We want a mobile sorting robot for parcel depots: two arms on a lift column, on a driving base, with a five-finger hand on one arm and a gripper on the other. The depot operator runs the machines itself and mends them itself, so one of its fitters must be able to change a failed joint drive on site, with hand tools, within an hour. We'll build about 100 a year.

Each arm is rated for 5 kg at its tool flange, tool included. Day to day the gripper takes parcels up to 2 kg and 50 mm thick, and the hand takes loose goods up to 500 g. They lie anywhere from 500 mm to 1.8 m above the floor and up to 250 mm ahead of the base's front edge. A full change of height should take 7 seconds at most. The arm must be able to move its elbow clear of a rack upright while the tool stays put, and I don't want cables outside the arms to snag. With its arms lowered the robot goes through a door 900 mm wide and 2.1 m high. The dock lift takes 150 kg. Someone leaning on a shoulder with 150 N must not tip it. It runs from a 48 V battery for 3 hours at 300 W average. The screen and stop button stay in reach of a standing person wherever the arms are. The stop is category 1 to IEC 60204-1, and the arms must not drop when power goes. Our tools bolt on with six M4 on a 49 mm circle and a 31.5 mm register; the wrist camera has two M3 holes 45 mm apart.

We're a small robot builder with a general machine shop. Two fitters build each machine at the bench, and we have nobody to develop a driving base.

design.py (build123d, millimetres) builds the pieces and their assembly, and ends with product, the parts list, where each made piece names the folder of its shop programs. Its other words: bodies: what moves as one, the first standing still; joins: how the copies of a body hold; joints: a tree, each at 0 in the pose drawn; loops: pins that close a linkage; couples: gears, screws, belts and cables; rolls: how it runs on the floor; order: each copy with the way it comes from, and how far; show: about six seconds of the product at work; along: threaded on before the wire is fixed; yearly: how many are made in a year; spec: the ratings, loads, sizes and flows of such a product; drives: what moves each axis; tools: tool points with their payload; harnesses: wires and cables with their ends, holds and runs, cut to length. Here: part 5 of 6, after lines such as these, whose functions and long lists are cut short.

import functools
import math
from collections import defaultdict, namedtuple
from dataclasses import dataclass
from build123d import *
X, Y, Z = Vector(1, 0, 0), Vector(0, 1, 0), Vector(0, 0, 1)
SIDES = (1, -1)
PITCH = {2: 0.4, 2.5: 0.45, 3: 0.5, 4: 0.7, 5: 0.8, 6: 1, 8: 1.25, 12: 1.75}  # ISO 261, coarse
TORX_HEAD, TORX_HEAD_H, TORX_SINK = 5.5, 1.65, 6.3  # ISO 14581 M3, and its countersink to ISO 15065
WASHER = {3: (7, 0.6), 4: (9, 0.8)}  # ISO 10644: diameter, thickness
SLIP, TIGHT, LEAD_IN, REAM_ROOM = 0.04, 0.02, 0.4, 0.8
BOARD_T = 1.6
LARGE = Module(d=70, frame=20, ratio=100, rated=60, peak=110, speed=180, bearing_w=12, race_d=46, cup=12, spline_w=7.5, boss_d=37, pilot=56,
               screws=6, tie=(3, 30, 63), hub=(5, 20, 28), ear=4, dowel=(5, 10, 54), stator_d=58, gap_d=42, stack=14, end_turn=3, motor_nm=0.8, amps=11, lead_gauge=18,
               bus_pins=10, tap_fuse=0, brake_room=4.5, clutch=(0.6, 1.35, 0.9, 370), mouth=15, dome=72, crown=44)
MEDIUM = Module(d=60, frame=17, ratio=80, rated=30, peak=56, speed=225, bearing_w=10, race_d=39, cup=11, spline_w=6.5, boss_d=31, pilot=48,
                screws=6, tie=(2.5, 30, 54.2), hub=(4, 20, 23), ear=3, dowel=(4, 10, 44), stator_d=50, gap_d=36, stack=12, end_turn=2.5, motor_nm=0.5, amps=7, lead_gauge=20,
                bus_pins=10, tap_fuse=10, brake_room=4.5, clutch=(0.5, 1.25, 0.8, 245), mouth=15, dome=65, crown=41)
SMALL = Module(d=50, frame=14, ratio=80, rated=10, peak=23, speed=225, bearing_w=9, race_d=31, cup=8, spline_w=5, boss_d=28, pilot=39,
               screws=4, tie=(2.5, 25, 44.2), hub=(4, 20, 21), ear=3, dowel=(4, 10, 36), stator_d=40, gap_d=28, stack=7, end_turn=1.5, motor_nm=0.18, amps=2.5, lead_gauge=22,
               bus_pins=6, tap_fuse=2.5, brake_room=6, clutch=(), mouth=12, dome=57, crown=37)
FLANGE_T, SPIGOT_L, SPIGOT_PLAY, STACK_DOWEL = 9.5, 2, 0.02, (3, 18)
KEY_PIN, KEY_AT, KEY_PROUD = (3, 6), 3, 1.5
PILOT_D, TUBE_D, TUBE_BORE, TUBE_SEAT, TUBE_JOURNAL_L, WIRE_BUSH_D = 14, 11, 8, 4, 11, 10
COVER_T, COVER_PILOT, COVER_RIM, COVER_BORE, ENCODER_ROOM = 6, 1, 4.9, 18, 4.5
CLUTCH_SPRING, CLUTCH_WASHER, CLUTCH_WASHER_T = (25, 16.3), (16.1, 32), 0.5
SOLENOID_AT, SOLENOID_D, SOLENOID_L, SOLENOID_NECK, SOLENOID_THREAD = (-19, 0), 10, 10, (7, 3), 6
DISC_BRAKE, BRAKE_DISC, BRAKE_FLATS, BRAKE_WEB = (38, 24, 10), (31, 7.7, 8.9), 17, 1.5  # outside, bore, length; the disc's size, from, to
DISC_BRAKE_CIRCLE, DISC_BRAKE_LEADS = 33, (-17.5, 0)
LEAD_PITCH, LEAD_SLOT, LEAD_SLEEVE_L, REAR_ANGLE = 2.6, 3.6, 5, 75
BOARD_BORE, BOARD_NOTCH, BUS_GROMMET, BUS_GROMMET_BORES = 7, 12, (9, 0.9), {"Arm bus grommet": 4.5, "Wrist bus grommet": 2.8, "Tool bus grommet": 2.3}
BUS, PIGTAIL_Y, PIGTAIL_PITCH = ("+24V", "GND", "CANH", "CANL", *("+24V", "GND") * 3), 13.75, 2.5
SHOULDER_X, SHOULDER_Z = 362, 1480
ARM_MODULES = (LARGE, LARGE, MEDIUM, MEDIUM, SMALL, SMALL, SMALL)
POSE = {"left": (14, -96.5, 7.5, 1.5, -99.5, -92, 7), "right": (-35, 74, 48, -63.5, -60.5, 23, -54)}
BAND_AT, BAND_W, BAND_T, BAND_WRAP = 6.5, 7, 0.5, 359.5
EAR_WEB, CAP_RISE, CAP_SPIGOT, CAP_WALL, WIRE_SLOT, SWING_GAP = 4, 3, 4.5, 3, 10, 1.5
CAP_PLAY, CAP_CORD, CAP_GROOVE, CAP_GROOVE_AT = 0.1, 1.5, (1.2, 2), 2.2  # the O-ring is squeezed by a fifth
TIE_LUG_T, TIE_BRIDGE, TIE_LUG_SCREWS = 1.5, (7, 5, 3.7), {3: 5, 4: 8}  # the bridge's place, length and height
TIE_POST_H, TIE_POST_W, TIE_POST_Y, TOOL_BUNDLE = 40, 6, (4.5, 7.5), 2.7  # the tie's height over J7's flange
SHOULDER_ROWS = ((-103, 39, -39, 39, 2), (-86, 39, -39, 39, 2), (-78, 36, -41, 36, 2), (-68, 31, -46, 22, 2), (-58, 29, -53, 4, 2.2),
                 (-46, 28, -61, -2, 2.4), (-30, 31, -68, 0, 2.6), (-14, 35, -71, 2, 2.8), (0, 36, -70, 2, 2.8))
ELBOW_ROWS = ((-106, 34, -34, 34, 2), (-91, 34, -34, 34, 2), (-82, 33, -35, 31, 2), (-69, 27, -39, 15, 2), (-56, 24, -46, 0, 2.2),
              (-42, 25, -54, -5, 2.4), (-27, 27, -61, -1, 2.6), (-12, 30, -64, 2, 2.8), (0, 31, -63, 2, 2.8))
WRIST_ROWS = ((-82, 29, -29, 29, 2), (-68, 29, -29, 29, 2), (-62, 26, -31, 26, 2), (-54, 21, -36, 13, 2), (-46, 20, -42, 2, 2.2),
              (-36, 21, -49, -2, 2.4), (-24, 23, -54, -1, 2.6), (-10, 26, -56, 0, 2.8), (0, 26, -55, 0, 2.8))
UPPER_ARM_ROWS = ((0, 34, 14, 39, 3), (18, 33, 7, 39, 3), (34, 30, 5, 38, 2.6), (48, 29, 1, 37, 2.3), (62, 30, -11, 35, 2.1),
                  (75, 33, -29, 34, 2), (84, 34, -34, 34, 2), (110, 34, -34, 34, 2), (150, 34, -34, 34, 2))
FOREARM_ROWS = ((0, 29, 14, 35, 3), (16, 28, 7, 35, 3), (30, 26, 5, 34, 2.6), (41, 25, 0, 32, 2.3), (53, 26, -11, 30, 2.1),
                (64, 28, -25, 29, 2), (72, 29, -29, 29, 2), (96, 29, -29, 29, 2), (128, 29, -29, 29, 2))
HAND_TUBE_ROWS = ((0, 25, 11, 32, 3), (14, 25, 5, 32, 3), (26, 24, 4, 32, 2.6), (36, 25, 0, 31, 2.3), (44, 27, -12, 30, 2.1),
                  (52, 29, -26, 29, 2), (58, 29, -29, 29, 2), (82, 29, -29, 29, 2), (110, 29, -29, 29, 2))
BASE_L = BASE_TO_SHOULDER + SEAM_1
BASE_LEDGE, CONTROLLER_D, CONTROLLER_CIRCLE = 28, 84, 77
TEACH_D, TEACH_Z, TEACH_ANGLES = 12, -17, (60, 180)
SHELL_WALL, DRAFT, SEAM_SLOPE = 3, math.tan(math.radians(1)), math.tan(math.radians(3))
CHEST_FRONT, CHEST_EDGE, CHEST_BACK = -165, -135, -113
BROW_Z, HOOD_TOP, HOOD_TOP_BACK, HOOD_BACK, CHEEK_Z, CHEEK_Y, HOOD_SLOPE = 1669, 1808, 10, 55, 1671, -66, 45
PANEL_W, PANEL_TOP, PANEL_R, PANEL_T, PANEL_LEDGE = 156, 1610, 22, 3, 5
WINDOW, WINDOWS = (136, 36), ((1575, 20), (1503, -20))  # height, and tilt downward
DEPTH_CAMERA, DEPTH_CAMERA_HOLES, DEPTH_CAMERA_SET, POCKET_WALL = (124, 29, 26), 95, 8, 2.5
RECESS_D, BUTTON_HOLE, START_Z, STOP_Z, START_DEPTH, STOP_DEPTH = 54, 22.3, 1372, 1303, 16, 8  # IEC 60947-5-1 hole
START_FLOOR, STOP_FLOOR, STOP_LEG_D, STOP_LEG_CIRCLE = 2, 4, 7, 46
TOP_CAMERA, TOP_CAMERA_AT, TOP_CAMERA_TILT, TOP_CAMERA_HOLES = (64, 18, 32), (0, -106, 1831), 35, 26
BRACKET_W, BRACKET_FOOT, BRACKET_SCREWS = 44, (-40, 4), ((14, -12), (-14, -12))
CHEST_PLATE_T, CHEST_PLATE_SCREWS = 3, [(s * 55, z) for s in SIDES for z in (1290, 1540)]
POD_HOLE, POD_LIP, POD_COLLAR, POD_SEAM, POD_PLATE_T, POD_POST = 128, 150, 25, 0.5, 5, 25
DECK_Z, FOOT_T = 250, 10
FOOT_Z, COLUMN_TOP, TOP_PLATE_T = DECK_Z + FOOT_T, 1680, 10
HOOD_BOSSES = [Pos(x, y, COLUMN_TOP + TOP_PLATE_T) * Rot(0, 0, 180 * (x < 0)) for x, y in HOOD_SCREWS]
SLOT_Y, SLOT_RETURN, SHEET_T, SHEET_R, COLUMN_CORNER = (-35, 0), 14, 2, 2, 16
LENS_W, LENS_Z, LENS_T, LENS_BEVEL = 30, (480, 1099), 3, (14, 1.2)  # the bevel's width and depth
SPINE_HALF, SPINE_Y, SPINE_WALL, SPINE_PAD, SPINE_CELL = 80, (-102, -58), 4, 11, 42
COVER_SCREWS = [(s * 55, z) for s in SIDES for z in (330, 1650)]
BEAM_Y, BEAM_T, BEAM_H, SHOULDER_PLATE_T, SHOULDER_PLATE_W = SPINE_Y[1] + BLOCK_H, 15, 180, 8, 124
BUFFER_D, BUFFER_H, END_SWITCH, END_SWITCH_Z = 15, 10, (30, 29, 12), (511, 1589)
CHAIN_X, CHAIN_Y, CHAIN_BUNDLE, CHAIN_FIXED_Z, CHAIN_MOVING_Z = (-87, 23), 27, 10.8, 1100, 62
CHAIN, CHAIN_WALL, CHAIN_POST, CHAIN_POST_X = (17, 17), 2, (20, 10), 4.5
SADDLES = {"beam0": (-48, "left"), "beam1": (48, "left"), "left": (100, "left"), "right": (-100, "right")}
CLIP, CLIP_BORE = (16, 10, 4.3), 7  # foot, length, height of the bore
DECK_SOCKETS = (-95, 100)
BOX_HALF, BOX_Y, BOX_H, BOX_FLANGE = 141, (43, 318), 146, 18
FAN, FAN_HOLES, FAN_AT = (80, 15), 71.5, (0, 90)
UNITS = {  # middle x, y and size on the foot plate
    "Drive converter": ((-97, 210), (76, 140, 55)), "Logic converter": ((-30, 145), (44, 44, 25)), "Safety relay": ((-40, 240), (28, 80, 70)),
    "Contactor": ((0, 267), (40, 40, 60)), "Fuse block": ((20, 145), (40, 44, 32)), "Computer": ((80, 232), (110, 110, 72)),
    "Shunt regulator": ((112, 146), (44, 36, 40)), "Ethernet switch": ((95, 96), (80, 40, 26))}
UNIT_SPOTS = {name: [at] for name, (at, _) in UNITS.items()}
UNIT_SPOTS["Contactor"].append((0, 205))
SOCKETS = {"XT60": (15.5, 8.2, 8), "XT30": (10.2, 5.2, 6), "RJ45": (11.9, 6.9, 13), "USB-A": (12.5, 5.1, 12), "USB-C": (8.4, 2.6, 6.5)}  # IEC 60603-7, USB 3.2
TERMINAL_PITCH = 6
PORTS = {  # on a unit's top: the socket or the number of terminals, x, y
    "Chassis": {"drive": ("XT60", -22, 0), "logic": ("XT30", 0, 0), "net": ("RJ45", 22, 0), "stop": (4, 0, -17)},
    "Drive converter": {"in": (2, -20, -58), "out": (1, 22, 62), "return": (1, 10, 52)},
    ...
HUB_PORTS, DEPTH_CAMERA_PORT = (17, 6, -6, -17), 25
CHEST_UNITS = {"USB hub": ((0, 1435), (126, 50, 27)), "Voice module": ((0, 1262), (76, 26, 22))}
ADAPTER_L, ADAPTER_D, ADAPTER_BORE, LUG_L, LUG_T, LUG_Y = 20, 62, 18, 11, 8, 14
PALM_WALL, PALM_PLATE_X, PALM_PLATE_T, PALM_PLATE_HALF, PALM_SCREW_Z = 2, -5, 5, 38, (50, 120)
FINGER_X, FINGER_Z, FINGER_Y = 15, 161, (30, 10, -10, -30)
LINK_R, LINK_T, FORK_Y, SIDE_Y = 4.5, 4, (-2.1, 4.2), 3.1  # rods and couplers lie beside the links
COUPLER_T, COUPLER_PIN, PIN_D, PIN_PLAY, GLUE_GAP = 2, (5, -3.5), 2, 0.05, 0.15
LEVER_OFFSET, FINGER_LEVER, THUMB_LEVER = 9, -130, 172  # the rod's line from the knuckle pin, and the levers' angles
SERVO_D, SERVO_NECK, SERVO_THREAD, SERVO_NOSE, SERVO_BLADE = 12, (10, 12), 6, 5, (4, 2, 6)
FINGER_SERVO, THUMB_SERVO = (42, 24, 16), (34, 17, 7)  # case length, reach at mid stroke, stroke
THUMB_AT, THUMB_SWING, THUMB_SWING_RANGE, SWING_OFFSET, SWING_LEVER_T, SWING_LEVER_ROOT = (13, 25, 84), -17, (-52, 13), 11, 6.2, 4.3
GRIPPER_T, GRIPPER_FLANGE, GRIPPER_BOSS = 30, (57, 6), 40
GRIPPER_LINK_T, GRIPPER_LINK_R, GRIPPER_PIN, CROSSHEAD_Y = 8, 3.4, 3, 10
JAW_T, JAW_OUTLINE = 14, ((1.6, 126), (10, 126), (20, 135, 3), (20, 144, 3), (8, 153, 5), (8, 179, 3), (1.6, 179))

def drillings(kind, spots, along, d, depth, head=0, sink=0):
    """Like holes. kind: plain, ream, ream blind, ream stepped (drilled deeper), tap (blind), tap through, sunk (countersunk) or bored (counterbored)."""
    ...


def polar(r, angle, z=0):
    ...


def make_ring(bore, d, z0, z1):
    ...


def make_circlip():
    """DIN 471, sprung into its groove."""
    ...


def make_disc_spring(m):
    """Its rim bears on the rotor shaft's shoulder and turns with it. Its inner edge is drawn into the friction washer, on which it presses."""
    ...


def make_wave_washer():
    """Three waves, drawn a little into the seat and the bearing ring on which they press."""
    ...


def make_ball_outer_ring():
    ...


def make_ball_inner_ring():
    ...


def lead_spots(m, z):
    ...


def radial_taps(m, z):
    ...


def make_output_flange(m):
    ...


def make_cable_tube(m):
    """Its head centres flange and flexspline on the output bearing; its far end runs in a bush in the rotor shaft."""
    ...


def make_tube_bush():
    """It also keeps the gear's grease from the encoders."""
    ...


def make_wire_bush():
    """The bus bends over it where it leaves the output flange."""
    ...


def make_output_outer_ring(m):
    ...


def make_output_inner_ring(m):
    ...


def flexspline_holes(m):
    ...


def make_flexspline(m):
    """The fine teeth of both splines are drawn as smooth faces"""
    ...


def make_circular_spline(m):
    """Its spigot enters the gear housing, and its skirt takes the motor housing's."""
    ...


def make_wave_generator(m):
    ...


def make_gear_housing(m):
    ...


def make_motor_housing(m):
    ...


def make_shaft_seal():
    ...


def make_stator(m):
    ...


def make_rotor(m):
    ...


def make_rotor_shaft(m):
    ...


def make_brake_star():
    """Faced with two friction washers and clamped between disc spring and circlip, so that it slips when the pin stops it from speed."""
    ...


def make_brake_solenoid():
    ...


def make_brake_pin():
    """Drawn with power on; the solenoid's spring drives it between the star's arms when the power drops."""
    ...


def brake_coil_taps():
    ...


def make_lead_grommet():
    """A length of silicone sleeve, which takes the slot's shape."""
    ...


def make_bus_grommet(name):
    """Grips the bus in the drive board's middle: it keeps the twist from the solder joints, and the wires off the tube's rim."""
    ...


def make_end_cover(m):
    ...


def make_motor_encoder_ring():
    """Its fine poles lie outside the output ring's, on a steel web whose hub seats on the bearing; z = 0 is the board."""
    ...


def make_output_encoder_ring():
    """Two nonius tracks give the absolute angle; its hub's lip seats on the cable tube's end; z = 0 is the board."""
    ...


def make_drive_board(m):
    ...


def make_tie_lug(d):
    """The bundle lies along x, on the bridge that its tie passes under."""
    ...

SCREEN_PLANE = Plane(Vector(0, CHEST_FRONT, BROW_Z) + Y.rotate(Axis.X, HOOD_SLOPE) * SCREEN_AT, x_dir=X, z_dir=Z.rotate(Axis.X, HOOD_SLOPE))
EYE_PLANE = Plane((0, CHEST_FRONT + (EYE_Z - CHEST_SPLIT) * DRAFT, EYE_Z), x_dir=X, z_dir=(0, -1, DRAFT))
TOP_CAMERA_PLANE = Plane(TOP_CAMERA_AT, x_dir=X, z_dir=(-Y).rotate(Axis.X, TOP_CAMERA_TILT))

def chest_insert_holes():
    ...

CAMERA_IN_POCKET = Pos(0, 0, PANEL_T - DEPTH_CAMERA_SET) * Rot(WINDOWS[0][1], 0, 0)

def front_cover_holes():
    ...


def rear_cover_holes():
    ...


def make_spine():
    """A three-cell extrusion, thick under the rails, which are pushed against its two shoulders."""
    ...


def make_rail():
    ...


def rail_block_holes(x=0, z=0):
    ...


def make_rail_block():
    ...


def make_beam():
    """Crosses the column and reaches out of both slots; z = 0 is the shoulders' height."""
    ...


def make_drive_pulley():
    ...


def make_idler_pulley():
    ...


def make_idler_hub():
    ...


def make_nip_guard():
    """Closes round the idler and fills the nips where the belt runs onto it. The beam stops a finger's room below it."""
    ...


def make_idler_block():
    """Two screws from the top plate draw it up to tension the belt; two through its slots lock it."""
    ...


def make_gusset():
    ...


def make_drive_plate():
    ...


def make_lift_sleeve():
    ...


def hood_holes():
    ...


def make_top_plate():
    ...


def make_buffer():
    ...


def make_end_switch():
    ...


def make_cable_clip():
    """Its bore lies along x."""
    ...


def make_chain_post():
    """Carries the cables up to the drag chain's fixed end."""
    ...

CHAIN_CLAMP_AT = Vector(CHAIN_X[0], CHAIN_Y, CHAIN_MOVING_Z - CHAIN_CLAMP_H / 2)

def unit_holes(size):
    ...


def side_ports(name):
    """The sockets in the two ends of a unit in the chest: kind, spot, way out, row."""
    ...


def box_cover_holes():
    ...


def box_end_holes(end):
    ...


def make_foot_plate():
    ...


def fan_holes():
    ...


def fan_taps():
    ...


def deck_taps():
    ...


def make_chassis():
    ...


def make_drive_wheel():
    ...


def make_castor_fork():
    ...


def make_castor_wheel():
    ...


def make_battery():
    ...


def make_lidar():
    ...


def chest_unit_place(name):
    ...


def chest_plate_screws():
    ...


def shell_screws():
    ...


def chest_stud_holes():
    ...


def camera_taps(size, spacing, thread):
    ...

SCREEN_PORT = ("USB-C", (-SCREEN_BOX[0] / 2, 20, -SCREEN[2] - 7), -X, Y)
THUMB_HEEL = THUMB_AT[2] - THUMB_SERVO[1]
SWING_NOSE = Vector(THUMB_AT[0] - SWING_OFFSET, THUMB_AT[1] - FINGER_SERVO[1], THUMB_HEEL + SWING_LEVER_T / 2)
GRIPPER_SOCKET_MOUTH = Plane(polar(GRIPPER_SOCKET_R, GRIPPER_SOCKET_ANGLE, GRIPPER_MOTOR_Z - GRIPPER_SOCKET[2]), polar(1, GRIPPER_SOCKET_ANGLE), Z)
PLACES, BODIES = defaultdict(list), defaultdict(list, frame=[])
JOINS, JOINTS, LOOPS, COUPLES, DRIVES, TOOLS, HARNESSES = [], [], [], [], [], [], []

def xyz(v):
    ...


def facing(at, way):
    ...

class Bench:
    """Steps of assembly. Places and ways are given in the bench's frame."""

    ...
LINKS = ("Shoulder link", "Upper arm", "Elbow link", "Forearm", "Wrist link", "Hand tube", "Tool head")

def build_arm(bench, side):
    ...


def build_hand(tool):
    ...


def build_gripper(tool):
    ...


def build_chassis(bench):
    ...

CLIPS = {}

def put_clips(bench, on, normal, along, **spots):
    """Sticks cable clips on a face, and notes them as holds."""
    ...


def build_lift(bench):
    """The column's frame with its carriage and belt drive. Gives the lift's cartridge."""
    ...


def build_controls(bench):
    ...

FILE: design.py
def build_chest(bench):
    front = bench.aside()
    cover = front.put("Front cover")
    front.put("Light lens", way=Y, glue=cover)
    bench.step([bench.copy("Cover spacer", facing((x, SPINE_Y[0], z), -Y)) for x, z in COVER_SCREWS + CHEST_PLATE_SCREWS], -Y)
    bench.fit("front cover", front, -Y, 100)
    bench.screws("Button", 5, 20, front_cover_holes()[:len(COVER_SCREWS)])
    studded = bench.aside()
    plate = studded.put("Chest plate")
    for h in chest_stud_holes():
        studded.put("Clinch stud", facing(h.at, h.along), Y, press=plate)
    bench.fit("chest plate", studded, -Y)
    put_clips(bench, plate, -Y, Z, chest=(110, CHEST_BACK, 1550))
    bench.screws("Button", 5, 20, chest_plate_screws())
    for name, (_, size) in CHEST_UNITS.items():
        unit = bench.at(chest_unit_place(name))
        unit.put(name, way=Z)
        unit.step([unit.copy("Lock nut", Pos(h.at)) for h in unit_holes(size)], Z)
    face = bench.aside()
    panel = face.put("Chest panel")
    for z, tilt in WINDOWS:
        window = face.aside(Plane((0, CHEST_FRONT + PANEL_T, z), x_dir=X * tilt, z_dir=-Y).location)
        JOINS.append([window.put("Camera pocket"), panel, "glue"])
        camera = window.at(CAMERA_IN_POCKET)
        camera.step([camera.copy("Depth camera"), camera.copy("Depth camera window")], Z, 50)
        camera.screws("Button", 4, 8, [h._replace(at=h.at - Z * POCKET_WALL) for h in camera_taps(DEPTH_CAMERA, DEPTH_CAMERA_HOLES, 4)])
        face.fit(f"camera at {z}", window, Y)
    for kind, z, depth, t in (("Start", START_Z, START_DEPTH, START_FLOOR), ("Stop", STOP_Z, STOP_DEPTH, STOP_FLOOR)):
        recess = face.at(facing((0, CHEST_FRONT + PANEL_T, z), -Y))
        recess.put(f"{kind} cup", way=-Z, glue=panel)
        floor = recess.at(Pos(0, 0, PANEL_T - depth))
        floor.step([floor.copy(piece) for piece in {"Start": ["Start button"], "Stop": ["Emergency stop button", "Emergency stop head"]}[kind]], Z, 60)
        floor.put("Button nut", Pos(0, 0, -t), -Z)
    face.put("Vent", way=-Z, glue=panel)
    head = bench.aside()
    hood = head.put("Hood")
    for cheek in map(head.at, HOOD_BOSSES):
        cheek.put("Insert M4", Rot(180, 0, 0), -Z, press=cheek.put("Shell boss", way=-Z, glue=hood))
    head.at(SCREEN_PLANE.location).put("Screen", way=Z, glue=hood)
    head.put("Eye camera", EYE_PLANE.location, Y, glue=hood)
    mast = head.aside()
    bracket = mast.put("Camera bracket")
    for x, y in BRACKET_SCREWS:
        mast.put("Insert M4", facing((x, y, HOOD_TOP), -Z), -Z, press=bracket)
    top = mast.at(TOP_CAMERA_PLANE.location)
    top.step([top.copy("Top camera"), top.copy("Top camera window")], Z)
    top.screws("Cap", 3, 10, [h._replace(at=h.at - Z * 4) for h in camera_taps(TOP_CAMERA, TOP_CAMERA_HOLES, 3)])
    head.fit("top camera", mast, Z)
    head.screws("Button", 4, 8, drillings("plain", [(x, y, HOOD_TOP - SHELL_WALL) for x, y in BRACKET_SCREWS], Z, 4, 0))
    chest = bench.aside()
    shell = chest.put("Chest shell")
    for h in chest_insert_holes():
        chest.put("Insert M4", facing(h.at, Y), Y, press=shell)
    chest.fit("panel", face, -Y, 70)
    chest.fit("hood", head, Z)
    JOINS.extend([[panel, shell, "glue"], [hood, shell, "glue"]])
    bench.fit("chest", chest, path=[[0, -4, 0], [0, 0, 26], [0, -24, 0], [0, 0, 22], [0, -200, 0]])
    bench.screws("Button", 4, 8, shell_screws())
    bench.screws("Button", 4, 16, hood_holes())


def close_covers(bench):
    bench.put("Rear cover", way=Y, travel=60)
    bench.screws("Button", 4, 10, rear_cover_holes())
    bench.put("Box front", way=Z, travel=170)
    build_controls(bench)
    back = bench.aside()
    back.put("Box back")
    back.put("Fan", Plane((FAN_AT[0], BOX_Y[1] - SHEET_T, FOOT_Z + FAN_AT[1]), x_dir=X, z_dir=-Y).location, -Y)
    back.screws("Button", 4, 10, fan_holes())
    bench.fit("box back", back, Y)
    bench.screws("Button", 4, 10, box_end_holes(0) + box_end_holes(1))


LINE = Bench()
WHEELS = build_chassis(LINE)
LIFT = build_lift(LINE)
close_covers(LINE)
build_chest(LINE)
ARMS = [build_arm(LINE, side) for side in POSE]
GRIPPER = build_gripper(ARMS[0].tool)
HAND = build_hand(ARMS[1].tool)
LINE.put("Box cover", way=Z, travel=170)
LINE.screws("Button", 4, 10, box_cover_holes())


# ---------------------------------------------------------------- wiring
# 48 V, 30 Ah: the chassis' battery, behind its main switch and fuses of 25 A and 5 A, feeds both converters.
# 24 V, 40 A: drive converter, two contactors in series, fuse block; 20 A for each arm, 15 A for the lift, and 10 A for the shunt regulator, which
#   takes what the drives give back in braking. Each arm's bus goes from its controller board through the hollow shafts to seven drive
#   boards and the tool: four pairs of AWG20 as far as J4, two of AWG22 behind the 10 A fuse on J4's board, and one of AWG26 behind
#   the 2.5 A fuse on J7's. A drive board runs its joint's motor and brake, limits its force by the motor's current and reads both
#   encoder rings; its two inputs take the teach buttons (J7) or the end switches (lift).
# 8 V, 3 A: the hand board, for the six finger actuators.
# 12 V, 10 A: logic converter, with a fuse each for computer (7.5 A), USB hub (4 A), Ethernet switch, safety relay, fan and light (2 A);
#   the hub feeds cameras, screen and voice.
# The stop button opens both channels of the safety relay (IEC 60204-1, stop category 1). Its instant contacts open the chassis' safe stop
#   input, which brakes the wheels and cuts their power, and its signal contact has the computer halt arms and lift. After 0.5 s each of its
#   two delayed contacts drops one contactor, and either one cuts their supply and so closes their brakes. The start key resets the relay
#   only while both contactors' mirror contacts close its feedback loop.
# CAN is a twisted pair in the arms, and a screened twisted pair from the right arm's controller through the drag chain to the lift.
BUS_COLOURS, ETHERNET = {"+24V": "red", "GND": "black", "CANH": "yellow", "CANL": "green"}, ("TX+", "TX-", "RX+", "RX-")


def end(bench, on, by, at, out, row=None, **more):
    return {"on": on, "by": by, "at": bench.spot(at), "out": bench.way(out), **({"row": bench.way(row)} if row else {}), **more}


def board_end(board, ref, **more):
    return {"board": board, "ref": ref, **more}


def harness(name, after, ends, runs, wires=(), **more):
    HARNESSES.append({"name": name, "after": after, "ends": ends, "runs": runs, "wires": list(wires), **more})


def twisted(*via):
    return {"via": list(via), "cover": "twisted"}


def bus_wires(pins, amps, gauge, source=LARGE):
    """The supply's pairs share the current. Fewer pairs than the source takes in start from its fused holes."""
    wires = []
    for k, net in enumerate(BUS[:pins], 1):
        fused, data = net == "+24V" and pins < source.bus_pins, "CAN" in net
        size = "AWG26 PTFE flex twisted pair" if data else f"AWG{gauge} PTFE flex"
        wires.append(["FUSED>" * fused + net, f"a.{source.bus_pins + 5 + k // 4 if fused else k}", f"b.{k}", f"{size} {BUS_COLOURS[net]}", 0.05 if data else amps / (pins // 2 - 1)])
    return wires

def wire_module(unit):
    m, at = unit.module, unit.bench
    harness(unit.name + " motor", unit.last,
            {"a": end(at, unit.stator, "lead", lead_spots(m, m.winding_z)[1], -Z, -X, pitch=LEAD_PITCH), "b": board_end(unit.board, "J3", out=at.way(Z))},
            [["a", m.winding_z - m.board_z, "b"]], [[net, f"a.{k}", f"b.{k}", f"AWG{m.lead_gauge} PTFE {colour}", m.amps] for k, net, colour in zip((1, 2, 3), "UVW", ("red", "white", "blue"))])
    start = Vector(*SOLENOID_AT, m.floor_z - SOLENOID_L) + Y * 2 if m.pin_brake else Vector(*DISC_BRAKE_LEADS, m.floor_z + BRAKE_WEB)
    way = -1 if m.pin_brake else 1
    harness(unit.name + " brake", unit.last, {"a": end(at, unit.brake, "lead", start, -Z, Y * way, pitch=2), "b": board_end(unit.board, "J4", out=at.way(Z * way))},
            [["a", 15 if m.pin_brake else ENCODER_ROOM + BRAKE_WEB, "b"]], [["COIL", "a.1", "b.1", "AWG28 PTFE red", 0.17], ["BRAKE", "a.2", "b.2", "AWG28 PTFE black", 0.17]])


def through_shaft(unit):
    """A drive board's solder holes, the grommet that grips their wires, and the start of the run to it."""
    m, at = unit.module, unit.bench
    return (board_end(unit.board, "J2", out=at.way(-Z), after=unit.last),
            {"by": unit.grommet, "at": at.spot(0, 0, m.board_z - BOARD_T / 2), "along": at.way(Z), "after": unit.last},
            ["a", 25, at.spot(0, PIGTAIL_Y / 2, m.board_z - 9), "board"])


def lug_tie(lug, bench, bundle, **more):
    return {"tie": lug, "at": bench.spot(TIE_BRIDGE[0], 0, TIE_BRIDGE[2] + bundle / 2), "along": bench.way(X), **more}


def flange_coil(m, bench):
    """Most of a turn over a roll joint's flange, from its bore to the tie lug; it shares the twist with the length in the shaft."""
    return [bench.spot(Y * m.ear_r + polar(m.ear_r * (0.5 + 0.15 * k), 90 * k - 45, 8 - k)) for k in range(4)]


BASE_LOOP = ((0, 0, -12), (0, 0, 4), (12, 12, 14), (20, -8, 19), (0, -24, 25))
GRIPPER_LOOP = ((4, -1, 45), (9, -1, 39), (9, -3, 25), (5, -6, 17), (0, -7, 25))  # lets the gripper be plugged before it is seated
# From J1 to J6: amps, gauge, and the free lengths before and beyond the tie that fixes the bus in the link.
JOINT_BUSES = ((20, 20, 215, 170), (17, 20, 145, 100), (14, 20, 185, 165), (9.5, 22, 135, 95), (7, 22, 150, 130), (4.5, 22, 125, 75))


def wire_arms():
    for arm in ARMS:
        for unit in arm.units:
            wire_module(unit)
        first = arm.units[0]
        harness(arm.side + " base bus", arm.controller, {"a": board_end(arm.controller, "J2"), "b": board_end(first.board, "J1", fitted_in_place=True)},
                [twisted("a", 175, *(first.bench.spot(x, y, BASE_LEDGE - BASE_L + z) for x, y, z in BASE_LOOP), "b")], bus_wires(LARGE.bus_pins, 20, 20))
        for k, rows in enumerate((SHOULDER_ROWS, UPPER_ARM_ROWS, ELBOW_ROWS, FOREARM_ROWS, WRIST_ROWS, HAND_TUBE_ROWS)):
            (unit, onward), link = arm.units[k:k + 2], Bench(arm.frames[k + 1])
            (start, grommet, way), m, (amps, gauge, inner, outer) = through_shaft(unit), unit.module, JOINT_BUSES[k]
            middles, bundle = [(0, (y0 + y1) / 2, z) for z, _, y0, y1, _ in rows], 4.8 if gauge == 20 else 3.1
            if k % 2:  # a loop under the cap lets the plug reach the next joint before that slides in
                y = m.mouth + FLANGE_T + EAR_WEB + 5
                before, beyond = map(link.spot, [(-7, y, -3), (-6, y, -12), (5, y, -14)]), [(0, m.mouth + FLANGE_T + 3, m.r - 3), middles[4]]
                tie = lug_tie(*arm.lugs[k], bundle, after=onward.last)
            else:
                y = m.mouth + m.board_z
                before, beyond = flange_coil(m, arm.lugs[k][1]), [(0, rows[5][2] + 12, rows[5][0]), (-2, y - 3, 1 - m.r), (2, y - 8, 10)]
                tie = lug_tie(*arm.lugs[k], bundle, after=arm.lugs[k][0])
            harness(unit.name + " bus", unit.last, {"a": start, "b": board_end(onward.board, "J1", fitted_in_place=True)},
                    [twisted(*way, inner, unit.bench.spot(0, 0, FLANGE_T - 2), *before, "link", outer, *map(link.spot, beyond), "b")],
                    bus_wires(onward.module.bus_pins, amps, gauge, m), holds={"board": grommet, "link": tie})
        (start, grommet, way), tool, left = through_shaft(arm.units[6]), arm.tool, arm.side == "left"
        ends = {"a": start, "b": end(tool, GRIPPER, "JST XH 4", GRIPPER_SOCKET_MOUTH.origin, -Z, GRIPPER_SOCKET_MOUTH.y_dir, fitted_in_place=True) if left
                else board_end("Hand board-1", "J1", fitted_in_place=True)}
        post, flange = arm.lugs[6]
        tie = {"tie": post, "at": flange.spot(0, 0, TIE_POST_H), "along": flange.way(Z)}
        runs = [twisted(*way, 105, "y"), twisted("y", 70, *map(flange.spot, GRIPPER_LOOP), "b") if left else twisted("y", 95, tool.spot(0, 0, ADAPTER_L + 5), "b")]
        wires = bus_wires(4, 2, 26, SMALL)
        for k, (button, angle) in enumerate(zip(arm.buttons, TEACH_ANGLES), 1):
            ends[f"key{k}"] = end(tool, button, "solder", polar(SMALL.skin - 8, angle, TEACH_Z), polar(-1, angle), Z, pitch=2.5)
            runs.append(["y", 70, *(flange.spot(-5.5 * SIDES[k - 1], 0, z) for z in (TIE_POST_H, TIE_POST_H / 2)), f"key{k}"])
            wires += pairs(f"key{k}", "a", "AWG30 PTFE flex", 0.01, f"IN{k}", "GND", first=SMALL.bus_pins + 2 * k - 1)
        harness(arm.side + " tool bus", post, ends, runs, wires, holds={"board": grommet, "y": tie})


def wire_hand():
    tool, back = ARMS[1].tool, PALM_PLATE_X - PALM_PLATE_T
    leads = [("J6", Vector(*THUMB_AT[:2], THUMB_HEEL - THUMB_SERVO[0]), -Z, 75, [(11, 12, 24), (0, 3, 31), (back - 4, 5, 34)]),
             ("J7", SWING_NOSE - (0, 30, SERVO_D / 2), -Z, 89, [(3, -15, 40), (0, -3, 32), (back - 4, -5, 34)])]
    leads += [(f"J{k}", (FINGER_X - LEVER_OFFSET - SERVO_D / 2, y + SIDE_Y, 114), -X, 32 - 4 * (k > 2), []) for k, y in enumerate(FINGER_Y, 2)]
    for servo, (ref, at, out, length, way) in zip(HAND, leads):
        harness("hand " + ref, "Hand board-1", {"a": end(tool, servo, "lead", at, out, Y, pitch=1), "b": board_end("Hand board-1", ref, keyed="by its length")},
                [["a", length, *map(tool.spot, way), "b"]], pairs("a", "b", "AWG28 PTFE", 0.5, "+8V", "GND", "DATA"))


def pairs(a, b, size, amps, *nets, first=1):
    colours = {"GND": "black", "+48V": "orange", "+24V": "red", "+12V": "yellow", "+8V": "red"}
    return [[net, f"{a}.{k + 1}", f"{b}.{k + first}", f"{size} {colours.get(net, 'white')}", amps] for k, net in enumerate(nets)]


def port(unit, name, k=1):
    kind, x, y = PORTS[unit][name]
    top = Vector(*DECK_SOCKETS, DECK_Z) if unit == "Chassis" else Vector(*UNIT_SPOTS[unit][k - 1], FOOT_Z + UNITS[unit][1][2])
    return socket_end(LINE, f"{unit}-{k}", kind, top + (x, y), Z, X, after=LAST_UNIT)


def socket_end(bench, on, kind, at, out, row, **more):
    return end(bench, on, kind if kind in SOCKETS else "ferrule", at, out, row, **more, **({"keyed": "labelled"} if kind in SOCKETS else {"pitch": TERMINAL_PITCH}))


def on_copy(piece, k=1):
    return Bench(PLACES[piece][k - 1]), f"{piece}-{k}"


def taut(holds, *names):
    """A run that goes straight from hold to hold."""
    lengths = [math.dist(holds[a]["at"], holds[b]["at"]) + 0.3 for a, b in zip(names, names[1:])]
    return [names[0], *(item for pair in zip(lengths, names[1:]) for item in pair)]


def clips(*starts):
    return {name: hold for name, hold in CLIPS.items() if name.startswith(starts)}


def wire_box():
    for a, b, length, size, amps, net in (
            (("Chassis", "drive"), ("Drive converter", "in"), 115, "AWG12 silicone", 20, "+48V"),
            (("Chassis", "logic"), ("Logic converter", "in"), 90, "AWG18", 3, "+48V"),
            (("Fuse block", "shunt"), ("Shunt regulator", "in"), 115, "AWG16 silicone", 1, "+24V"),
            (("Logic converter", "computer"), ("Computer", "in"), 110, "AWG18", 5, "+12V"),
            (("Logic converter", "switch"), ("Ethernet switch", "in"), 115, "AWG18", 0.3, "+12V"),
            (("Logic converter", "relay"), ("Safety relay", "in"), 100, "AWG18", 1.3, "+12V")):
        harness(" ".join(b).lower(), LAST_UNIT, {"a": port(*a), "b": port(*b)}, [["a", length, "b"]], pairs("a", "b", size, amps, net, "GND"))
    harness("wheel stop", LAST_UNIT, {"a": port("Safety relay", "wheels"), "b": port("Chassis", "stop")},
            [{"via": ["a", 310, [-75, 235, FOOT_Z + 105], [-130, 150, FOOT_Z + 95], [-115, 80, FOOT_Z + 60], "b"], "cover": "sleeve"}],
            pairs("a", "b", "AWG22", 0.05, "STOP1A", "STOP1B", "STOP2A", "STOP2B"))
    harness("stop signal", LAST_UNIT, {"a": port("Safety relay", "state"), "b": port("Computer", "state")}, [["a", 110, "b"]], pairs("a", "b", "AWG22", 0.01, "HALT", "GND"))
    for unit, way in (("Chassis", [285, [0, 115, FOOT_Z + 130]]), ("Computer", [150])):
        harness(unit.lower() + " network", LAST_UNIT, {"a": port(unit, "net"), "b": port("Ethernet switch", unit.lower())}, [["a", *way, "b"]],
                cables=[{"kind": "Cat6 slim patch cable", "d": 3.8, "from": "a", "to": "b"}])
    harness("fan", "@box back", {"a": {**port("Logic converter", "fan"), "after": "@box back"}, "b": end(*on_copy("Fan"), "lead", (-FAN[0] / 2, 25, FAN[1] / 2), -X, Y, pitch=2)},
            [["a", 215, [-60, 240, FOOT_Z + 115], "b"]], pairs("a", "b", "AWG22", 0.2, "+12V", "GND"))


def wire_contactors():
    for name, a, b, way, net in (
            ("contactor in", ("Drive converter", "out"), ("Contactor", "in", 1), [125, [-35, 292, FOOT_Z + 95]], "+24V"),
            ("contactor link", ("Contactor", "out", 1), ("Contactor", "in", 2), [60], "+24V"),
            ("fuse block in", ("Contactor", "out", 2), ("Fuse block", "in"), [85], "+24V"),
            ("fuse block return", ("Drive converter", "return"), ("Fuse block", "return"), [205, [-65, 195, FOOT_Z + 85]], "GND")):
        harness(name, LAST_UNIT, {"a": port(*a), "b": port(*b)}, [["a", *way, "b"]], pairs("a", "b", "AWG10 silicone", 40, net))
    for k, length in ((1, 65), (2, 70)):
        harness(f"contactor coil {k}", LAST_UNIT, {"a": port("Safety relay", f"coil {k}"), "b": port("Contactor", "coil", k)}, [["a", length, "b"]],
                pairs("a", "b", "AWG18", 0.5, f"COIL{k}", "GND"))
    harness("contactor feedback", LAST_UNIT, {"a": port("Safety relay", "feedback"), "k1": port("Contactor", "mirror", 1), "k2": port("Contactor", "mirror", 2)},
            [["a", 25, "y"], ["y", 45, "k1"], ["y", 65, "k2"]],
            [[net, a, b, "AWG22 white", 0.02] for net, a, b in (("Y1", "a.1", "k1.1"), ("MIRROR", "k1.2", "k2.1"), ("Y2", "k2.2", "a.2"))],
            holds={"y": {"at": [-20, 240, FOOT_Z + 90], "along": [1, 0, 0]}})


def wire_carriage():
    (x0, x1), z, beside_post = CHAIN_X, SHOULDER_Z, CHAIN_POST_X + (CHAIN_POST[0] + CHAIN_BUNDLE) / 2
    ends = {"lift fuse": port("Fuse block", "lift"), "lift": board_end(LIFT.board, "J1", after=LAST_UNIT), "can": board_end(ARMS[1].controller, "J4"),
            "lift strip": {"by": "strip", "at": [-8, 100, 385], "along": [1, 0, 0]}}
    ties = {f"post{k}": {"tie": "Chain post-1", "at": [beside_post if k < 4 else x1, CHAIN_Y, CHAIN_FIXED_Z - 577 + 138 * k], "along": [0, 0, 1]} for k in range(5)}
    holds = {"box": {"at": [-20, 100, 385], "along": [1, 0, 0]}, **ties, **clips(*SADDLES),
             "bracket": {"by": "Clamp liner-2", "at": xyz(CHAIN_CLAMP_AT + Z * z), "along": [0, 0, 1], "after": "@chain clamp"}}
    runs = [twisted("lift fuse", 70, "lift", 95, [22, 112, 315], [15, 106, 370], "lift strip"), ["lift strip", 12, "box"],
            {"via": ["box", 340, [-80, 70, 365], [-89, 35, 375], [-85, 29, 450], [-20, 33, 470], [14, 33, 490], *taut(holds, *ties)], "cover": "ties"},
            {"via": ["post4", 698, "bracket"], "chain": True}, ["bracket", 95, [x0 + 2, 8, z + 20], *taut(holds, "beam0", "beam1", "left")],
            ["bracket", 115, [x0 + 16, 14, z + 14], [x0 + 12, -5, z - 8], "right"], twisted("right strip", 75, [-128, -14, z - 5], [-130, -25, z + 18], "can")]
    wires = [[net, f"lift fuse.{k}", f"lift.{pin}", f"AWG20 PTFE {BUS_COLOURS[net]}", 3.7] for k, (net, pin) in enumerate(zip(BUS[:2] * 3, (1, 2, 5, 6, 7, 8)), 1)]
    wires += [[net, f"{a}.{k + i}", f"{b}.{k + j}", f"AWG26 PTFE {BUS_COLOURS[net]}", 0.05] for a, i, b, j in (("right strip", 4, "can", 0), ("lift strip", 0, "lift", 2))
              for k, net in enumerate(BUS[2:4], 1)]
    cables = [{"kind": "2x0.14 screened twisted-pair chain cable", "d": 4, "from": "lift strip", "to": "right strip",
               "cores": [[net, a, b, BUS_COLOURS[net], 0.05] for net, a, b in zip(BUS[2:4], "12", "56")]}]
    for arm, k in zip(ARMS, SIDES):
        s = arm.side
        ends |= {s + " fuse": port("Fuse block", s), s + " switch": port("Ethernet switch", s), s + " supply": board_end(arm.controller, "J1"),
                 s + " net": board_end(arm.controller, "J3"), s + " strip": {"by": "strip", "at": xyz(Vector(CLIPS[s]["at"]) + X * 14 * k), "along": [k, 0, 0], "body": "carriage"}}
        runs += [[s + " fuse", 115, "box"], [s + " switch", 165, "box"],
                 [s, 75, [130 * k, -12, z], [126 * k, -24, z - 12 * k], s + " supply"], [s, 14, s + " strip"],
                 twisted(s + " strip", 75, [132 * k, 5, z - 10 * k], [128 * k, 20, z + 8 * k], s + " net")]
        wires += pairs(s + " fuse", s + " supply", "AWG12 PTFE flex", 20, "+24V", "GND") + pairs(s + " strip", s + " net", "AWG26 PTFE", 0.02, *ETHERNET)
        cables.append({"kind": "4x0.14 screened twisted-pair chain cable", "d": 4, "from": s + " switch", "to": s + " strip",
                       "cores": [[net, a, b, colour, 0.02] for net, a, b, colour in zip(ETHERNET, "1236", "1234", ("yellow", "orange", "white", "blue"))]})
    harness("carriage", "Energy chain-1", ends, runs, wires, holds=holds, cables=cables)


def wire_lift():
    wire_module(LIFT)
    holds = clips("back")
    ends = {f"switch{k}": end(*on_copy("End switch", k), "lead", (0, SPINE_Y[1] + CLIP[2], -END_SWITCH[2] / 2), -Z, X, pitch=2) for k in (1, 2)}
    harness("end switches", "LED strip-1", {**ends, "b": board_end(LIFT.board, "J2", out=[0, 1, 0])},
            [{"via": ["back0", 152, [22, -53, END_SWITCH_Z[0]], *taut(holds, *list(holds)[1:]), 43, "switch2"], "cover": "conduit 4.5"}, ["switch1", 66, "back0"],
             {"via": [*taut(CLIPS, "back0", "foot"), 305, [0, -30, 266], [0, 60, 265], [-10, 110, 300], "b"], "cover": "sleeve"}],
            [wire for k in (1, 2) for wire in pairs(f"switch{k}", "b", "AWG26", 0.01, f"IN{k}", "GND", first=LARGE.bus_pins + 2 * k - 1)], holds=holds | clips("foot"))


def wire_chest():
    hub, side = [socket_end(*on_copy("USB hub"), *socket) for socket in side_ports("USB hub")], clips("side")
    ends = {"stop in": port("Safety relay", "stop"), "reset in": port("Safety relay", "reset"), "hub out": port("Logic converter", "hub"),
            "light out": port("Logic converter", "light"), "computer": port("Computer", "hub"), "uplink": {**hub[1], "after": "USB hub-1"}, "hub": {**hub[2], "after": "USB hub-1"},
            "light": end(LINE, "LED strip-1", "lead", (0, SPINE_Y[0] - 1.5, LENS_Z[0] - 20), -Z, X, pitch=3),
            "stop": end(*on_copy("Emergency stop button"), "ferrule", (0, 0, -28), -Z, Y, pitch=4), "reset": end(*on_copy("Start button"), "ferrule", (0, 0, -20), -Z, Y, pitch=4)}
    runs = [*([name, length, "box"] for name, length in zip(ends, (185, 195, 150, 150, 80))),
            {"via": ["box", 130, [88, 45, 355], "gusset", 118, *taut(side, *side), 235, [90, -105, 1700], [105, -120, 1650], "chest"], "cover": "ties"},
            ["side0", 145, [84, -102, 435], [40, -105, 440], "light"], ["chest", 135, "uplink"], ["chest", 145, "hub"],
            {"via": ["chest", 335, [115, -122, 1400], [40, -119, STOP_Z], "stop"], "cover": "ties"}, ["chest", 285, [115, -122, 1410], [40, -122, START_Z], "reset"]]
    wires = (pairs("stop in", "stop", "AWG24 PTFE", 0.05, "S11", "S12", "S21", "S22") + pairs("reset in", "reset", "AWG24 PTFE", 0.05, "S33", "S34")
             + pairs("hub out", "hub", "AWG20 PTFE", 2, "+12V", "GND") + pairs("light out", "light", "AWG22 PTFE", 0.4, "+12V", "GND"))
    harness("chest", "@box back", ends, runs, wires, cables=[{"kind": "USB cable", "d": 4, "from": "computer", "to": "uplink", "amps": 0.1}],
            holds={"box": {"at": [80, 125, 385], "along": [0, 1, 0]}, **side, **clips("gusset"), "chest": {**CLIPS["chest"], "after": "USB hub-1"}})
    depth, down = ("USB-C", (DEPTH_CAMERA_PORT, 0, -DEPTH_CAMERA[2]), -Z, Y), [[-100, -124, 1660], [-112, -126, 1520]]
    for name, device, k, way in (
            ("upper camera", socket_end(*on_copy("Depth camera", 1), *depth, exit=[1, 0, 0]), 0, [190, [95, -130, 1530]]),
            ("lower camera", socket_end(*on_copy("Depth camera", 2), *depth, exit=[-1, 0, 0]), 4, [130]),
            ("voice", socket_end(*on_copy("Voice module"), *side_ports("Voice module")[0]), 3, [210, [110, -135, 1340]]),
            ("eye", end(*on_copy("Eye camera"), "lead", (-12, 0, -SHELL_WALL - 4), -X), 5, [280, [-85, -140, 1600]]),
            ("screen", socket_end(*on_copy("Screen"), *SCREEN_PORT), 6, [380, *down]),
            ("top camera", end(*on_copy("Top camera"), "lead", (0, 3, -TOP_CAMERA[2]), (-Z).rotate(Axis.X, -50)), 7,
             [615, [0, -46, 1828], [0, -12, HOOD_TOP - 1], [-10, 8, 1780], [-60, -20, 1740], [-95, -90, 1710], *down])):
        harness(name, device["on"], {"a": device, "b": hub[k]}, [["a", *way, "b"]], cables=[{"kind": "USB cable", "d": 3.2, "from": "a", "to": "b", "amps": 1}])


def wire_body():
    wire_box()
    wire_contactors()
    wire_lift()
    wire_carriage()
    wire_chest()


LAST_UNIT = "Ethernet switch-1"
wire_arms()
wire_hand()
wire_body()


# ---------------------------------------------------------------- bill of materials
ALU, ALU_SHEET, CASTING = "aluminium 6061-T6", "aluminium 5052-H32", "aluminium A356"
WHITE, SILVER, GRAPHITE, BLACK, GREY = "#d9dcd8 paint", "#c3c7cf paint", "#484a48 paint", "#1e1f1e plastic", "#6a6e70 plastic"


def made(material, finish, *names):
    return {name: {"folder": name.lower().replace(" ", "_"), "material": material, "finish": finish} for name in names}


def bought(name, material, finish, grams, **more):
    return {"bought": name, "material": material, "finish": finish, "grams": grams, **more}


def thread(d, start, end, male=False, pitch=None):
    return {"male": male, "d": d, "pitch": pitch or PITCH[d], "from": xyz(start), "to": xyz(end)}


def tapped(table):
    return [thread(h.d, h.at, h.at + h.along * h.depth) for h in table]


def module_pieces(m, grams):
    """Reducer, output bearing and motor are their suppliers' series, finished to this module's sizes."""
    reducer = f"strain wave reducer, short cup component set {m.frame}, high torque, {m.ratio} to 1, {m.rated} N m"
    bearing = f"sealed bolted crossed roller bearing {PILOT_D} x {m.d} x {m.bearing_w}"
    motor = f"frameless torque motor {m.stator_d} x {m.stack}, 24 V, {m.motor_nm} N m at {m.amps} A, 3000 rpm"
    return {**made(ALU, "aluminium", f"Motor housing {m.d}", f"Gear housing {m.d}", f"End cover {m.d}"),
            **made("aluminium 7075-T6", "aluminium", f"Output flange {m.d}"), **made("steel C45", "blackened steel", f"Rotor shaft {m.d}"),
            **made("stainless steel 304", "stainless steel", f"Cable tube {m.d}"), **made("FR4", "green plastic", f"Drive board {m.d}"),
            **made("acetal (POM)", BLACK, f"Cap {m.d}"), **made("rubber EPDM", "black rubber", f"Band {m.d}"),
            f"Cap seal {m.d}": {"bought": f"ORING {2 * (m.cap_r - CAP_CORD):g}x{CAP_CORD}"},
            f"Circular spline {m.d}": bought(reducer, "cast iron", "grey steel", grams[0]),
            f"Flexspline {m.d}": bought(reducer, "alloy steel", "bright steel", grams[1], threads=tapped(flexspline_holes(m))),
            f"Wave generator {m.d}": bought(reducer, "bearing steel", "bright steel", grams[2]),
            f"Output bearing outer ring {m.d}": bought(bearing, "bearing steel", "ground steel", grams[3], threads=tapped(radial_taps(m, -BAND_AT))),
            f"Output bearing inner ring {m.d}": bought(bearing, "bearing steel", "ground steel", grams[4]),
            f"Stator {m.d}": bought(motor, "electrical steel", "copper", grams[5]), f"Rotor {m.d}": bought(motor, "steel", "grey steel", grams[6])}


def clutch_spring(m):
    (d, bore), (t, free, _, force) = CLUTCH_SPRING, m.clutch
    return {f"Disc spring {m.d}": bought(f"disc spring {d} x {bore} x {t}, {free} free, {force} N", "spring steel", "blackened steel", round(2.2 * t, 1), flexible=True)}


def standard_pieces():
    """Screws go into metal with medium thread lock."""
    norms = {"Cap screw ": "ISO4762 ", "Sunk screw ": "ISO10642 ", "Button screw ": "ISO7380 "}
    return {name: {"bought": name.replace(kind, norm)} for name in PLACES for kind, norm in norms.items() if name.startswith(kind)}


def sems_screw(d, length, grams):
    return {f"Sems screw M{d}x{length}": bought(f"cap screw M{d} x {length} with captive washer, ISO 10644, class 10.9", "alloy steel", "blackened steel", grams,
                                                threads=[thread(d, (0, 0, 0), (0, 0, WASHER[d][1] - length), True)])}


def dowel_pins(*sizes):
    return {f"Pin {d}x{length}": bought(f"hardened dowel pin {d} x {length}, {TIGHT} over size, steel", "hardened steel, 60 HRC", "ground steel", round(0.0062 * d * d * length, 2))
            for d, length in sizes}


CHASSIS_NAME = "differential-drive chassis 780 x 620 with braked hub motors, encoders, two-channel safe stop input, swivel castors, lidar and protected LiFePO4 battery 48 V 30 Ah"
RAIL_NAME, IDLER_NAME = "profile rail and carriage 20, standard, 1120 long, 17.8 kN", "idler pulley AT10, 30 teeth, on two ball bearings"
BALL_NAME, DISC_BRAKE_NAME = "ball bearing 6702-2RS 15 x 21 x 4", "spring-applied brake 0.3 N m, 38 x 24 x 10, 24 V 4 W"
SOLENOID_NAME = "spring-applied pin brake solenoid 24 V 2 W, stroke 2"
DEPTH_NAME, TOP_NAME, SCREEN_NAME = "stereo depth camera 124 x 29 x 26, USB 5 V 3 W", "depth camera 64 x 18 x 32, USB 5 V 2 W", "touch screen 10.1 inch, USB 5 V 5 W"
CHAIN_NAME = "energy chain 13 x 13 inside, R 55, with end brackets"
STOP_NAME = "emergency stop button 22 mm, 40 mm head, twist release, 2 NC, short body"
FINGER_NAME = "micro linear servo actuator 8 V, 140 N, stroke 16, with potentiometer and swivel rod"
THUMB_NAME = "micro linear servo actuator 8 V, 270 N, stroke 7, with potentiometer and swivel rod"
GRIP_NAME = "linear servo actuator 26 x 32 x 58, 24 V, rated 800 N at 13 mm/s, stroke 13: brushless motor, planetary gear, ball screw 8 x 1, encoder and CAN drive"
SERVO_THREADS = [thread(SERVO_THREAD, (0, 0, 0), (0, 0, SERVO_NOSE), True)]
BUTTON_THREADS = [thread(22, (0, 0, 0), (0, 0, -12), True, 1.5)]
PIECES = {
    **made(CASTING, WHITE, *LINKS[:6]), **made(ALU, WHITE, "Arm base", "Tool head"),
    **module_pieces(LARGE, (116, 42, 80, 175, 128, 150, 52)), **module_pieces(MEDIUM, (78, 30, 50, 108, 80, 95, 38)),
    **module_pieces(SMALL, (46, 20, 24, 73, 42, 38, 17)), **clutch_spring(LARGE), **clutch_spring(MEDIUM),
    **made("ABS", SILVER, "Chest shell", "Hood", "Pod"), **made("PA12", "#a4aaac paint", "Camera bracket"),
    **made("PA12", BLACK, "Camera pocket", "Start cup", "Stop cup", "Vent", "Shell boss", "Chain bracket", "Cable saddle", "Tie post", "Nip guard",
           "Palm shell", "Palm side shell"),
    **made("PA12", SILVER, "Fingertip", "Thumb tip"), **made("rubber EPDM", "black rubber", "Fingertip pad", "Thumb tip pad"),
    **made("PA12", GREY, "Finger pad", "Finger middle pad", "Thumb pad", "Thumb middle pad"),
    **made("ABS", "#50524f plastic", "Chest panel"), **made("acrylic", "#ff8fbe plastic", "Light lens"),
    **made(ALU_SHEET, GRAPHITE, "Front cover", "Rear cover", "Box cover", "Box front", "Box back", "Pod plate", "Chest plate"),
    **made(ALU_SHEET, "#8e99a6 paint", "Camera plate"), **made("aluminium 6063-T6", "aluminium", "Spine", "Chain post"),
    **made("steel S235", "zinc steel", "Foot plate"),  # its weight is the base's ballast
    **made(ALU, "aluminium", "Top plate", "Gusset", "Drive plate", "Lift sleeve", "Beam", "Shoulder plate", "Idler block", "Belt clamp block",
           "Belt clamp plate", "Chain clamp", "Hand adapter", "Palm plate", "Finger knuckle", "Finger end", "Thumb bracket", "Thumb middle", "Thumb end"),
    **made("stainless steel 420", "stainless steel", "Finger link", "Thumb base", "Thumb link"),  # their slotted levers are hardened
    **made(ALU, "#262724 paint", "Gripper adapter", "Gripper half", "Gripper jaw"),
    **made("aluminium 7075-T6", GRAPHITE, "Gripper crank", "Gripper link"), **made("rubber EPDM", "black rubber", "Jaw pad", "Clamp liner"),
    **made("stainless steel 304", "stainless steel", "Brake star", "Finger coupler", "Thumb coupler", "Thumb outer coupler"),
    **made("FR4", "green plastic", "Controller board", "Hand board"),
    **standard_pieces(), **dowel_pins((PIN_D, 6), (PIN_D, 16), (GRIPPER_PIN, JAW_T), (GRIPPER_PIN, GRIPPER_T), KEY_PIN, STACK_DOWEL, *(m.dowel[:2] for m in ARM_MODULES)),
    "Torx screw M3x8": bought("countersunk Torx screw ISO 14581 M3 x 8, class 10.9", "alloy steel", "blackened steel", 0.5, threads=[thread(3, (0, 0, -TORX_HEAD_H), (0, 0, -8), True)]),
    "Insert M4": {"bought": "INSERT M4x6"}, "Clinch stud": {"bought": "STUD M4x12"}, "Lock nut": {"bought": "ISO10511 M4"},
    **sems_screw(3, 10, 1.1), **sems_screw(4, 12, 2.4),
    "Circlip": bought("shaft circlip DIN 471 16 x 1, groove 15.2 x 1.1", "spring steel", "blackened steel", 0.8, flexible=True),
    "Friction washer": bought("graphite bronze friction washer 16 x 32 x 0.5, runs dry, friction 0.12 to 0.18", "bronze", "bronze", 2.5),
    "Wave washer": bought("wave spring washer for bearing 6702, 20.7 x 18.2 x 0.2, 20 N", "spring steel", "blackened steel", 0.12, flexible=True),
    "Wire bush": bought("polymer sleeve bush 8 x 10 x 6", "acetal (POM)", BLACK, 0.25),
    "Tube bush": bought("PTFE-lined plain bush ISO 3547, 10 x 12 x 6", "bronze", "bronze", 1.6),
    **{name: bought(f"rubber grommet for a 7 mm hole, 7 x {bore}, 1.6 mm panel", "silicone", "black rubber", 0.2) for name, bore in BUS_GROMMET_BORES.items()},
    "Lead grommet": bought("silicone sleeve 6 x 7, cut 5 long", "silicone", "white rubber", 0.1),
    "Rotor bearing outer ring": bought(BALL_NAME, "bearing steel", "ground steel", 2), "Rotor bearing inner ring": bought(BALL_NAME, "bearing steel", "ground steel", 1.6),
    "Shaft seal": bought("shaft seal 15 x 19 x 2 NBR", "rubber NBR", "black rubber", 0.3),
    "Brake solenoid": bought(SOLENOID_NAME, "steel", "zinc steel", 5, threads=[thread(SOLENOID_THREAD, (0, 0, 0), (0, 0, COVER_T), True)]),
    "Brake pin": bought(SOLENOID_NAME, "hardened steel", "bright steel", 1.4),
    "Brake coil": bought(DISC_BRAKE_NAME, "steel", "zinc steel", 48, threads=tapped(brake_coil_taps())), "Brake disc": bought(DISC_BRAKE_NAME, "steel", "grey steel", 4),
    "Motor encoder ring": bought("magnetic encoder ring 26 x 30, 16 pole pairs, on a steel hub 15", "steel", "dark grey plastic", 4),
    "Output encoder ring": bought("absolute magnetic encoder ring 10 x 21, nonius tracks of 15 and 16 pole pairs, steel backed", "steel", "dark grey plastic", 2.5),
    "Teach button": bought("sealed push button 10 mm, momentary, with leads", "stainless steel", "stainless steel", 3),
    "Finger actuator": bought(FINGER_NAME, "steel", "black plastic", 22, threads=SERVO_THREADS), "Finger actuator rod": bought(FINGER_NAME, "steel", "bright steel", 1.8),
    "Thumb actuator": bought(THUMB_NAME, "steel", "black plastic", 19, threads=SERVO_THREADS), "Thumb actuator rod": bought(THUMB_NAME, "steel", "bright steel", 1.5),
    "Gripper actuator": bought(GRIP_NAME, "aluminium", "grey steel", 165), "Gripper actuator rod": bought(GRIP_NAME, "steel", "bright steel", 18),
    "Board spacer": bought("aluminium round spacer M2 x 3, plain, outside 4", "aluminium", "aluminium", 0.1),
    "Cover spacer": bought("aluminium round spacer M5 x 6, plain, outside 10", "aluminium", "aluminium", 1),
    "Pod post": bought("male-female hexagon standoff M5 x 25 + 7, 8 across flats, brass", "brass", "brass", 11,
                       threads=[thread(5, (0, 0, 0), (0, 0, 1 - SHOULDER_PLATE_T), True), thread(5, (0, 0, POD_POST), (0, 0, POD_POST - 10))]),
    "Rail": bought(RAIL_NAME, "bearing steel", "ground steel", 2475), "Rail block": bought(RAIL_NAME, "bearing steel", "grey steel", 300, threads=tapped(rail_block_holes())),
    "Lift belt": bought("timing belt AT10, 16 wide, steel cord, 2960 long", "rubber", "black rubber", 297, flexible=True),
    "Drive pulley": bought("timing pulley AT10, 30 teeth, 16 mm belt, flange mounted on two dowels", "aluminium", "aluminium", 215),
    "Idler pulley": bought(IDLER_NAME, "aluminium", "aluminium", 230), "Idler hub": bought(IDLER_NAME, "steel", "bright steel", 130),
    "Buffer": bought("rubber buffer 15 x 10 M4, one stud", "rubber", "black rubber", 5, threads=[thread(4, (0, 0, 0), (0, 0, -8), True)]),
    **{f"Tie lug M{d}": bought(f"screw-down nylon cable tie mount for M{d}", "PA6", BLACK, 0.2) for d in TIE_LUG_SCREWS},
    "Cable clip": bought("self-adhesive nylon cable clip for 7 mm, with snap latch", "PA6", BLACK, 1),
    "Energy chain": bought(CHAIN_NAME, "PA6", BLACK, 102), "Energy chain end": bought(CHAIN_NAME, "PA6", BLACK, 3),
    "End switch": bought("inductive limit switch 24 V, two-wire, range 4 mm", "PBT", "yellow plastic", 15),
    "LED strip": bought("LED strip 12 V 5 W, 640 long, adhesive", "PC", "white plastic", 30),
    "Chassis": bought(CHASSIS_NAME, "steel", SILVER, 43000, threads=tapped(deck_taps())), "Battery": bought(CHASSIS_NAME, "steel", "blue plastic", 15000),
    "Lidar": bought(CHASSIS_NAME, "PC", BLACK, 200), "Drive wheel": bought(CHASSIS_NAME, "steel", "black rubber", 3600),
    "Castor fork": bought(CHASSIS_NAME, "steel", "zinc steel", 280), "Castor wheel": bought(CHASSIS_NAME, "PA6", "grey plastic", 120),
    "Drive converter": bought("DC-DC converter 48 V to 24 V, 1000 W, 2200 W peak", "aluminium", "aluminium", 1100),

    "Logic converter": bought("DC-DC converter 48 V to 12 V, 120 W, six outlets with fuses 7.5 A, 4 A and four of 2 A", "aluminium", "aluminium", 120),
    "Safety relay": bought("two-channel safety relay 12 V with monitored reset and feedback loop, two instant contacts, two delayed 0.5 s and a signal contact", "PA6", "yellow plastic", 160),
    "Contactor": bought("DC contactor 100 A, one pole, with mirror contact, coil 12 V", "PA6", "grey plastic", 190),
    "Fuse block": bought("fuse block with return bar, blade fuses 20 A, 20 A, 15 A and 10 A", "PA6", BLACK, 75),
    "Shunt regulator": bought("shunt regulator 27 V, 25 W, 300 W peak", "aluminium", "aluminium", 120),
    "Computer": bought("embedded GPU computer 64 GB, 1 TB, 12 V 60 W", "aluminium", "grey steel", 870),
    "Ethernet switch": bought("Ethernet switch, five ports, 12 V 3 W", "steel", BLACK, 150),
    "USB hub": bought("USB hub, seven ports, 12 V 25 W", "aluminium", BLACK, 210), "Voice module": bought("voice module with microphones and speaker, USB 5 V 2 W", "ABS", BLACK, 60),
    "Fan": bought("axial fan 80 x 80 x 15, 12 V 2 W", "PBT", BLACK, 60, threads=tapped(fan_taps())),
    "Depth camera": bought(DEPTH_NAME, "aluminium", "#55585a paint", 108, threads=tapped(camera_taps(DEPTH_CAMERA, DEPTH_CAMERA_HOLES, 4))),
    "Depth camera window": bought(DEPTH_NAME, "glass", BLACK, 8),
    "Top camera": bought(TOP_NAME, "aluminium", "aluminium", 55, threads=tapped(camera_taps(TOP_CAMERA, TOP_CAMERA_HOLES, 3))),
    "Top camera window": bought(TOP_NAME, "glass", BLACK, 3), "Eye camera": bought("board camera with M12 lens, USB 5 V 1 W", "ABS", BLACK, 8),
    "Screen": bought(SCREEN_NAME, "ABS", "#343a3b plastic", 325),
    "Emergency stop button": bought(STOP_NAME, "PA6", BLACK, 32, threads=BUTTON_THREADS), "Emergency stop head": bought(STOP_NAME, "PA6", "#b8383f plastic", 14),
    "Start button": bought("flat stainless start key M22, momentary, 5 A", "stainless steel", "stainless steel", 28, threads=BUTTON_THREADS),
    "Button nut": bought("panel nut M22 x 1.5", "brass", "zinc steel", 6, threads=[thread(22, (0, 0, 0), (0, 0, -4), pitch=1.5)]),
}


def copies(name, piece):
    return [place * piece for place in PLACES[name]]


if __name__ == "__main__":
    assembly = Compound(children=[
        *copies("Chassis", make_chassis()),  # Chassis
        *copies("Battery", make_battery()),  # Battery
        *copies("Lidar", make_lidar()),  # Lidar
        *copies("Drive wheel", make_drive_wheel()),  # Drive wheel
        *copies("Castor fork", make_castor_fork()),  # Castor fork
        *copies("Castor wheel", make_castor_wheel()),  # Castor wheel
        *copies("Foot plate", make_foot_plate()),  # Foot plate
        *copies("Spine", make_spine()),  # Spine
        *copies("Gusset", make_gusset()),  # Gusset
        *copies("Rail", make_rail()),  # Rail
        *copies("Rail block", make_rail_block()),  # Rail block
        *copies("Tie lug M3", make_tie_lug(3)),  # Tie lug M3
        *copies("Tie lug M4", make_tie_lug(4)),  # Tie lug M4
        *copies("Cable clip", make_cable_clip()),  # Cable clip
        *copies("Beam", make_beam()),  # Beam
        *copies("Buffer", make_buffer()),  # Buffer
        *copies("End switch", make_end_switch()),  # End switch
        *copies("Lift sleeve", make_lift_sleeve()),  # Lift sleeve
        *copies("Motor housing 70", make_motor_housing(LARGE)),  # Motor housing 70
        *copies("Shaft seal", make_shaft_seal()),  # Shaft seal
        *copies("Rotor bearing outer ring", make_ball_outer_ring()),  # Rotor bearing outer ring
        *copies("Rotor bearing inner ring", make_ball_inner_ring()),  # Rotor bearing inner ring
        *copies("Stator 70", make_stator(LARGE)),  # Stator 70
        *copies("Rotor shaft 70", make_rotor_shaft(LARGE)),  # Rotor shaft 70
        *copies("Rotor 70", make_rotor(LARGE)),  # Rotor 70
        *copies("Wire bush", make_wire_bush()),  # Wire bush
        *copies("Tube bush", make_tube_bush()),  # Tube bush
        *copies("Disc spring 70", make_disc_spring(LARGE)),  # Disc spring 70
        *copies("Disc spring 60", make_disc_spring(MEDIUM)),  # Disc spring 60
        *copies("Wave washer", make_wave_washer()),  # Wave washer
        *copies("Friction washer", make_ring(*CLUTCH_WASHER, 0, CLUTCH_WASHER_T)),  # Friction washer
        *copies("Brake star", make_brake_star()),  # Brake star
        *copies("Circlip", make_circlip()),  # Circlip
        *copies("End cover 70", make_end_cover(LARGE)),  # End cover 70
        *copies("Lead grommet", make_lead_grommet()),  # Lead grommet
        *copies("Brake solenoid", make_brake_solenoid()),  # Brake solenoid
        *copies("Brake pin", make_brake_pin()),  # Brake pin
        *copies("Motor encoder ring", make_motor_encoder_ring()),  # Motor encoder ring
        *copies("Wave generator 70", make_wave_generator(LARGE)),  # Wave generator 70
        *copies("Flexspline 70", make_flexspline(LARGE)),  # Flexspline 70
        *copies("Circular spline 70", make_circular_spline(LARGE)),  # Circular spline 70
        *copies("Gear housing 70", make_gear_housing(LARGE)),  # Gear housing 70
        *copies("Output bearing outer ring 70", make_output_outer_ring(LARGE)),  # Output bearing outer ring 70
        *copies("Output bearing inner ring 70", make_output_inner_ring(LARGE)),  # Output bearing inner ring 70
        *copies("Output flange 70", make_output_flange(LARGE)),  # Output flange 70
        *copies("Cable tube 70", make_cable_tube(LARGE)),  # Cable tube 70
        *copies("Output encoder ring", make_output_encoder_ring()),  # Output encoder ring
        *copies("Drive board 70", make_drive_board(LARGE)),  # Drive board 70
        *copies("Arm bus grommet", make_bus_grommet("Arm bus grommet")),  # Arm bus grommet
        *copies("Wrist bus grommet", make_bus_grommet("Wrist bus grommet")),  # Wrist bus grommet
        *copies("Tool bus grommet", make_bus_grommet("Tool bus grommet")),  # Tool bus grommet
        *copies("Drive plate", make_drive_plate()),  # Drive plate
        *copies("Drive pulley", make_drive_pulley()),  # Drive pulley
        *copies("Chain post", make_chain_post()),  # Chain post
        *copies("Idler block", make_idler_block()),  # Idler block
        *copies("Nip guard", make_nip_guard()),  # Nip guard
        *copies("Idler hub", make_idler_hub()),  # Idler hub
        *copies("Idler pulley", make_idler_pulley()),  # Idler pulley
        *copies("Top plate", make_top_plate()),  # Top plate
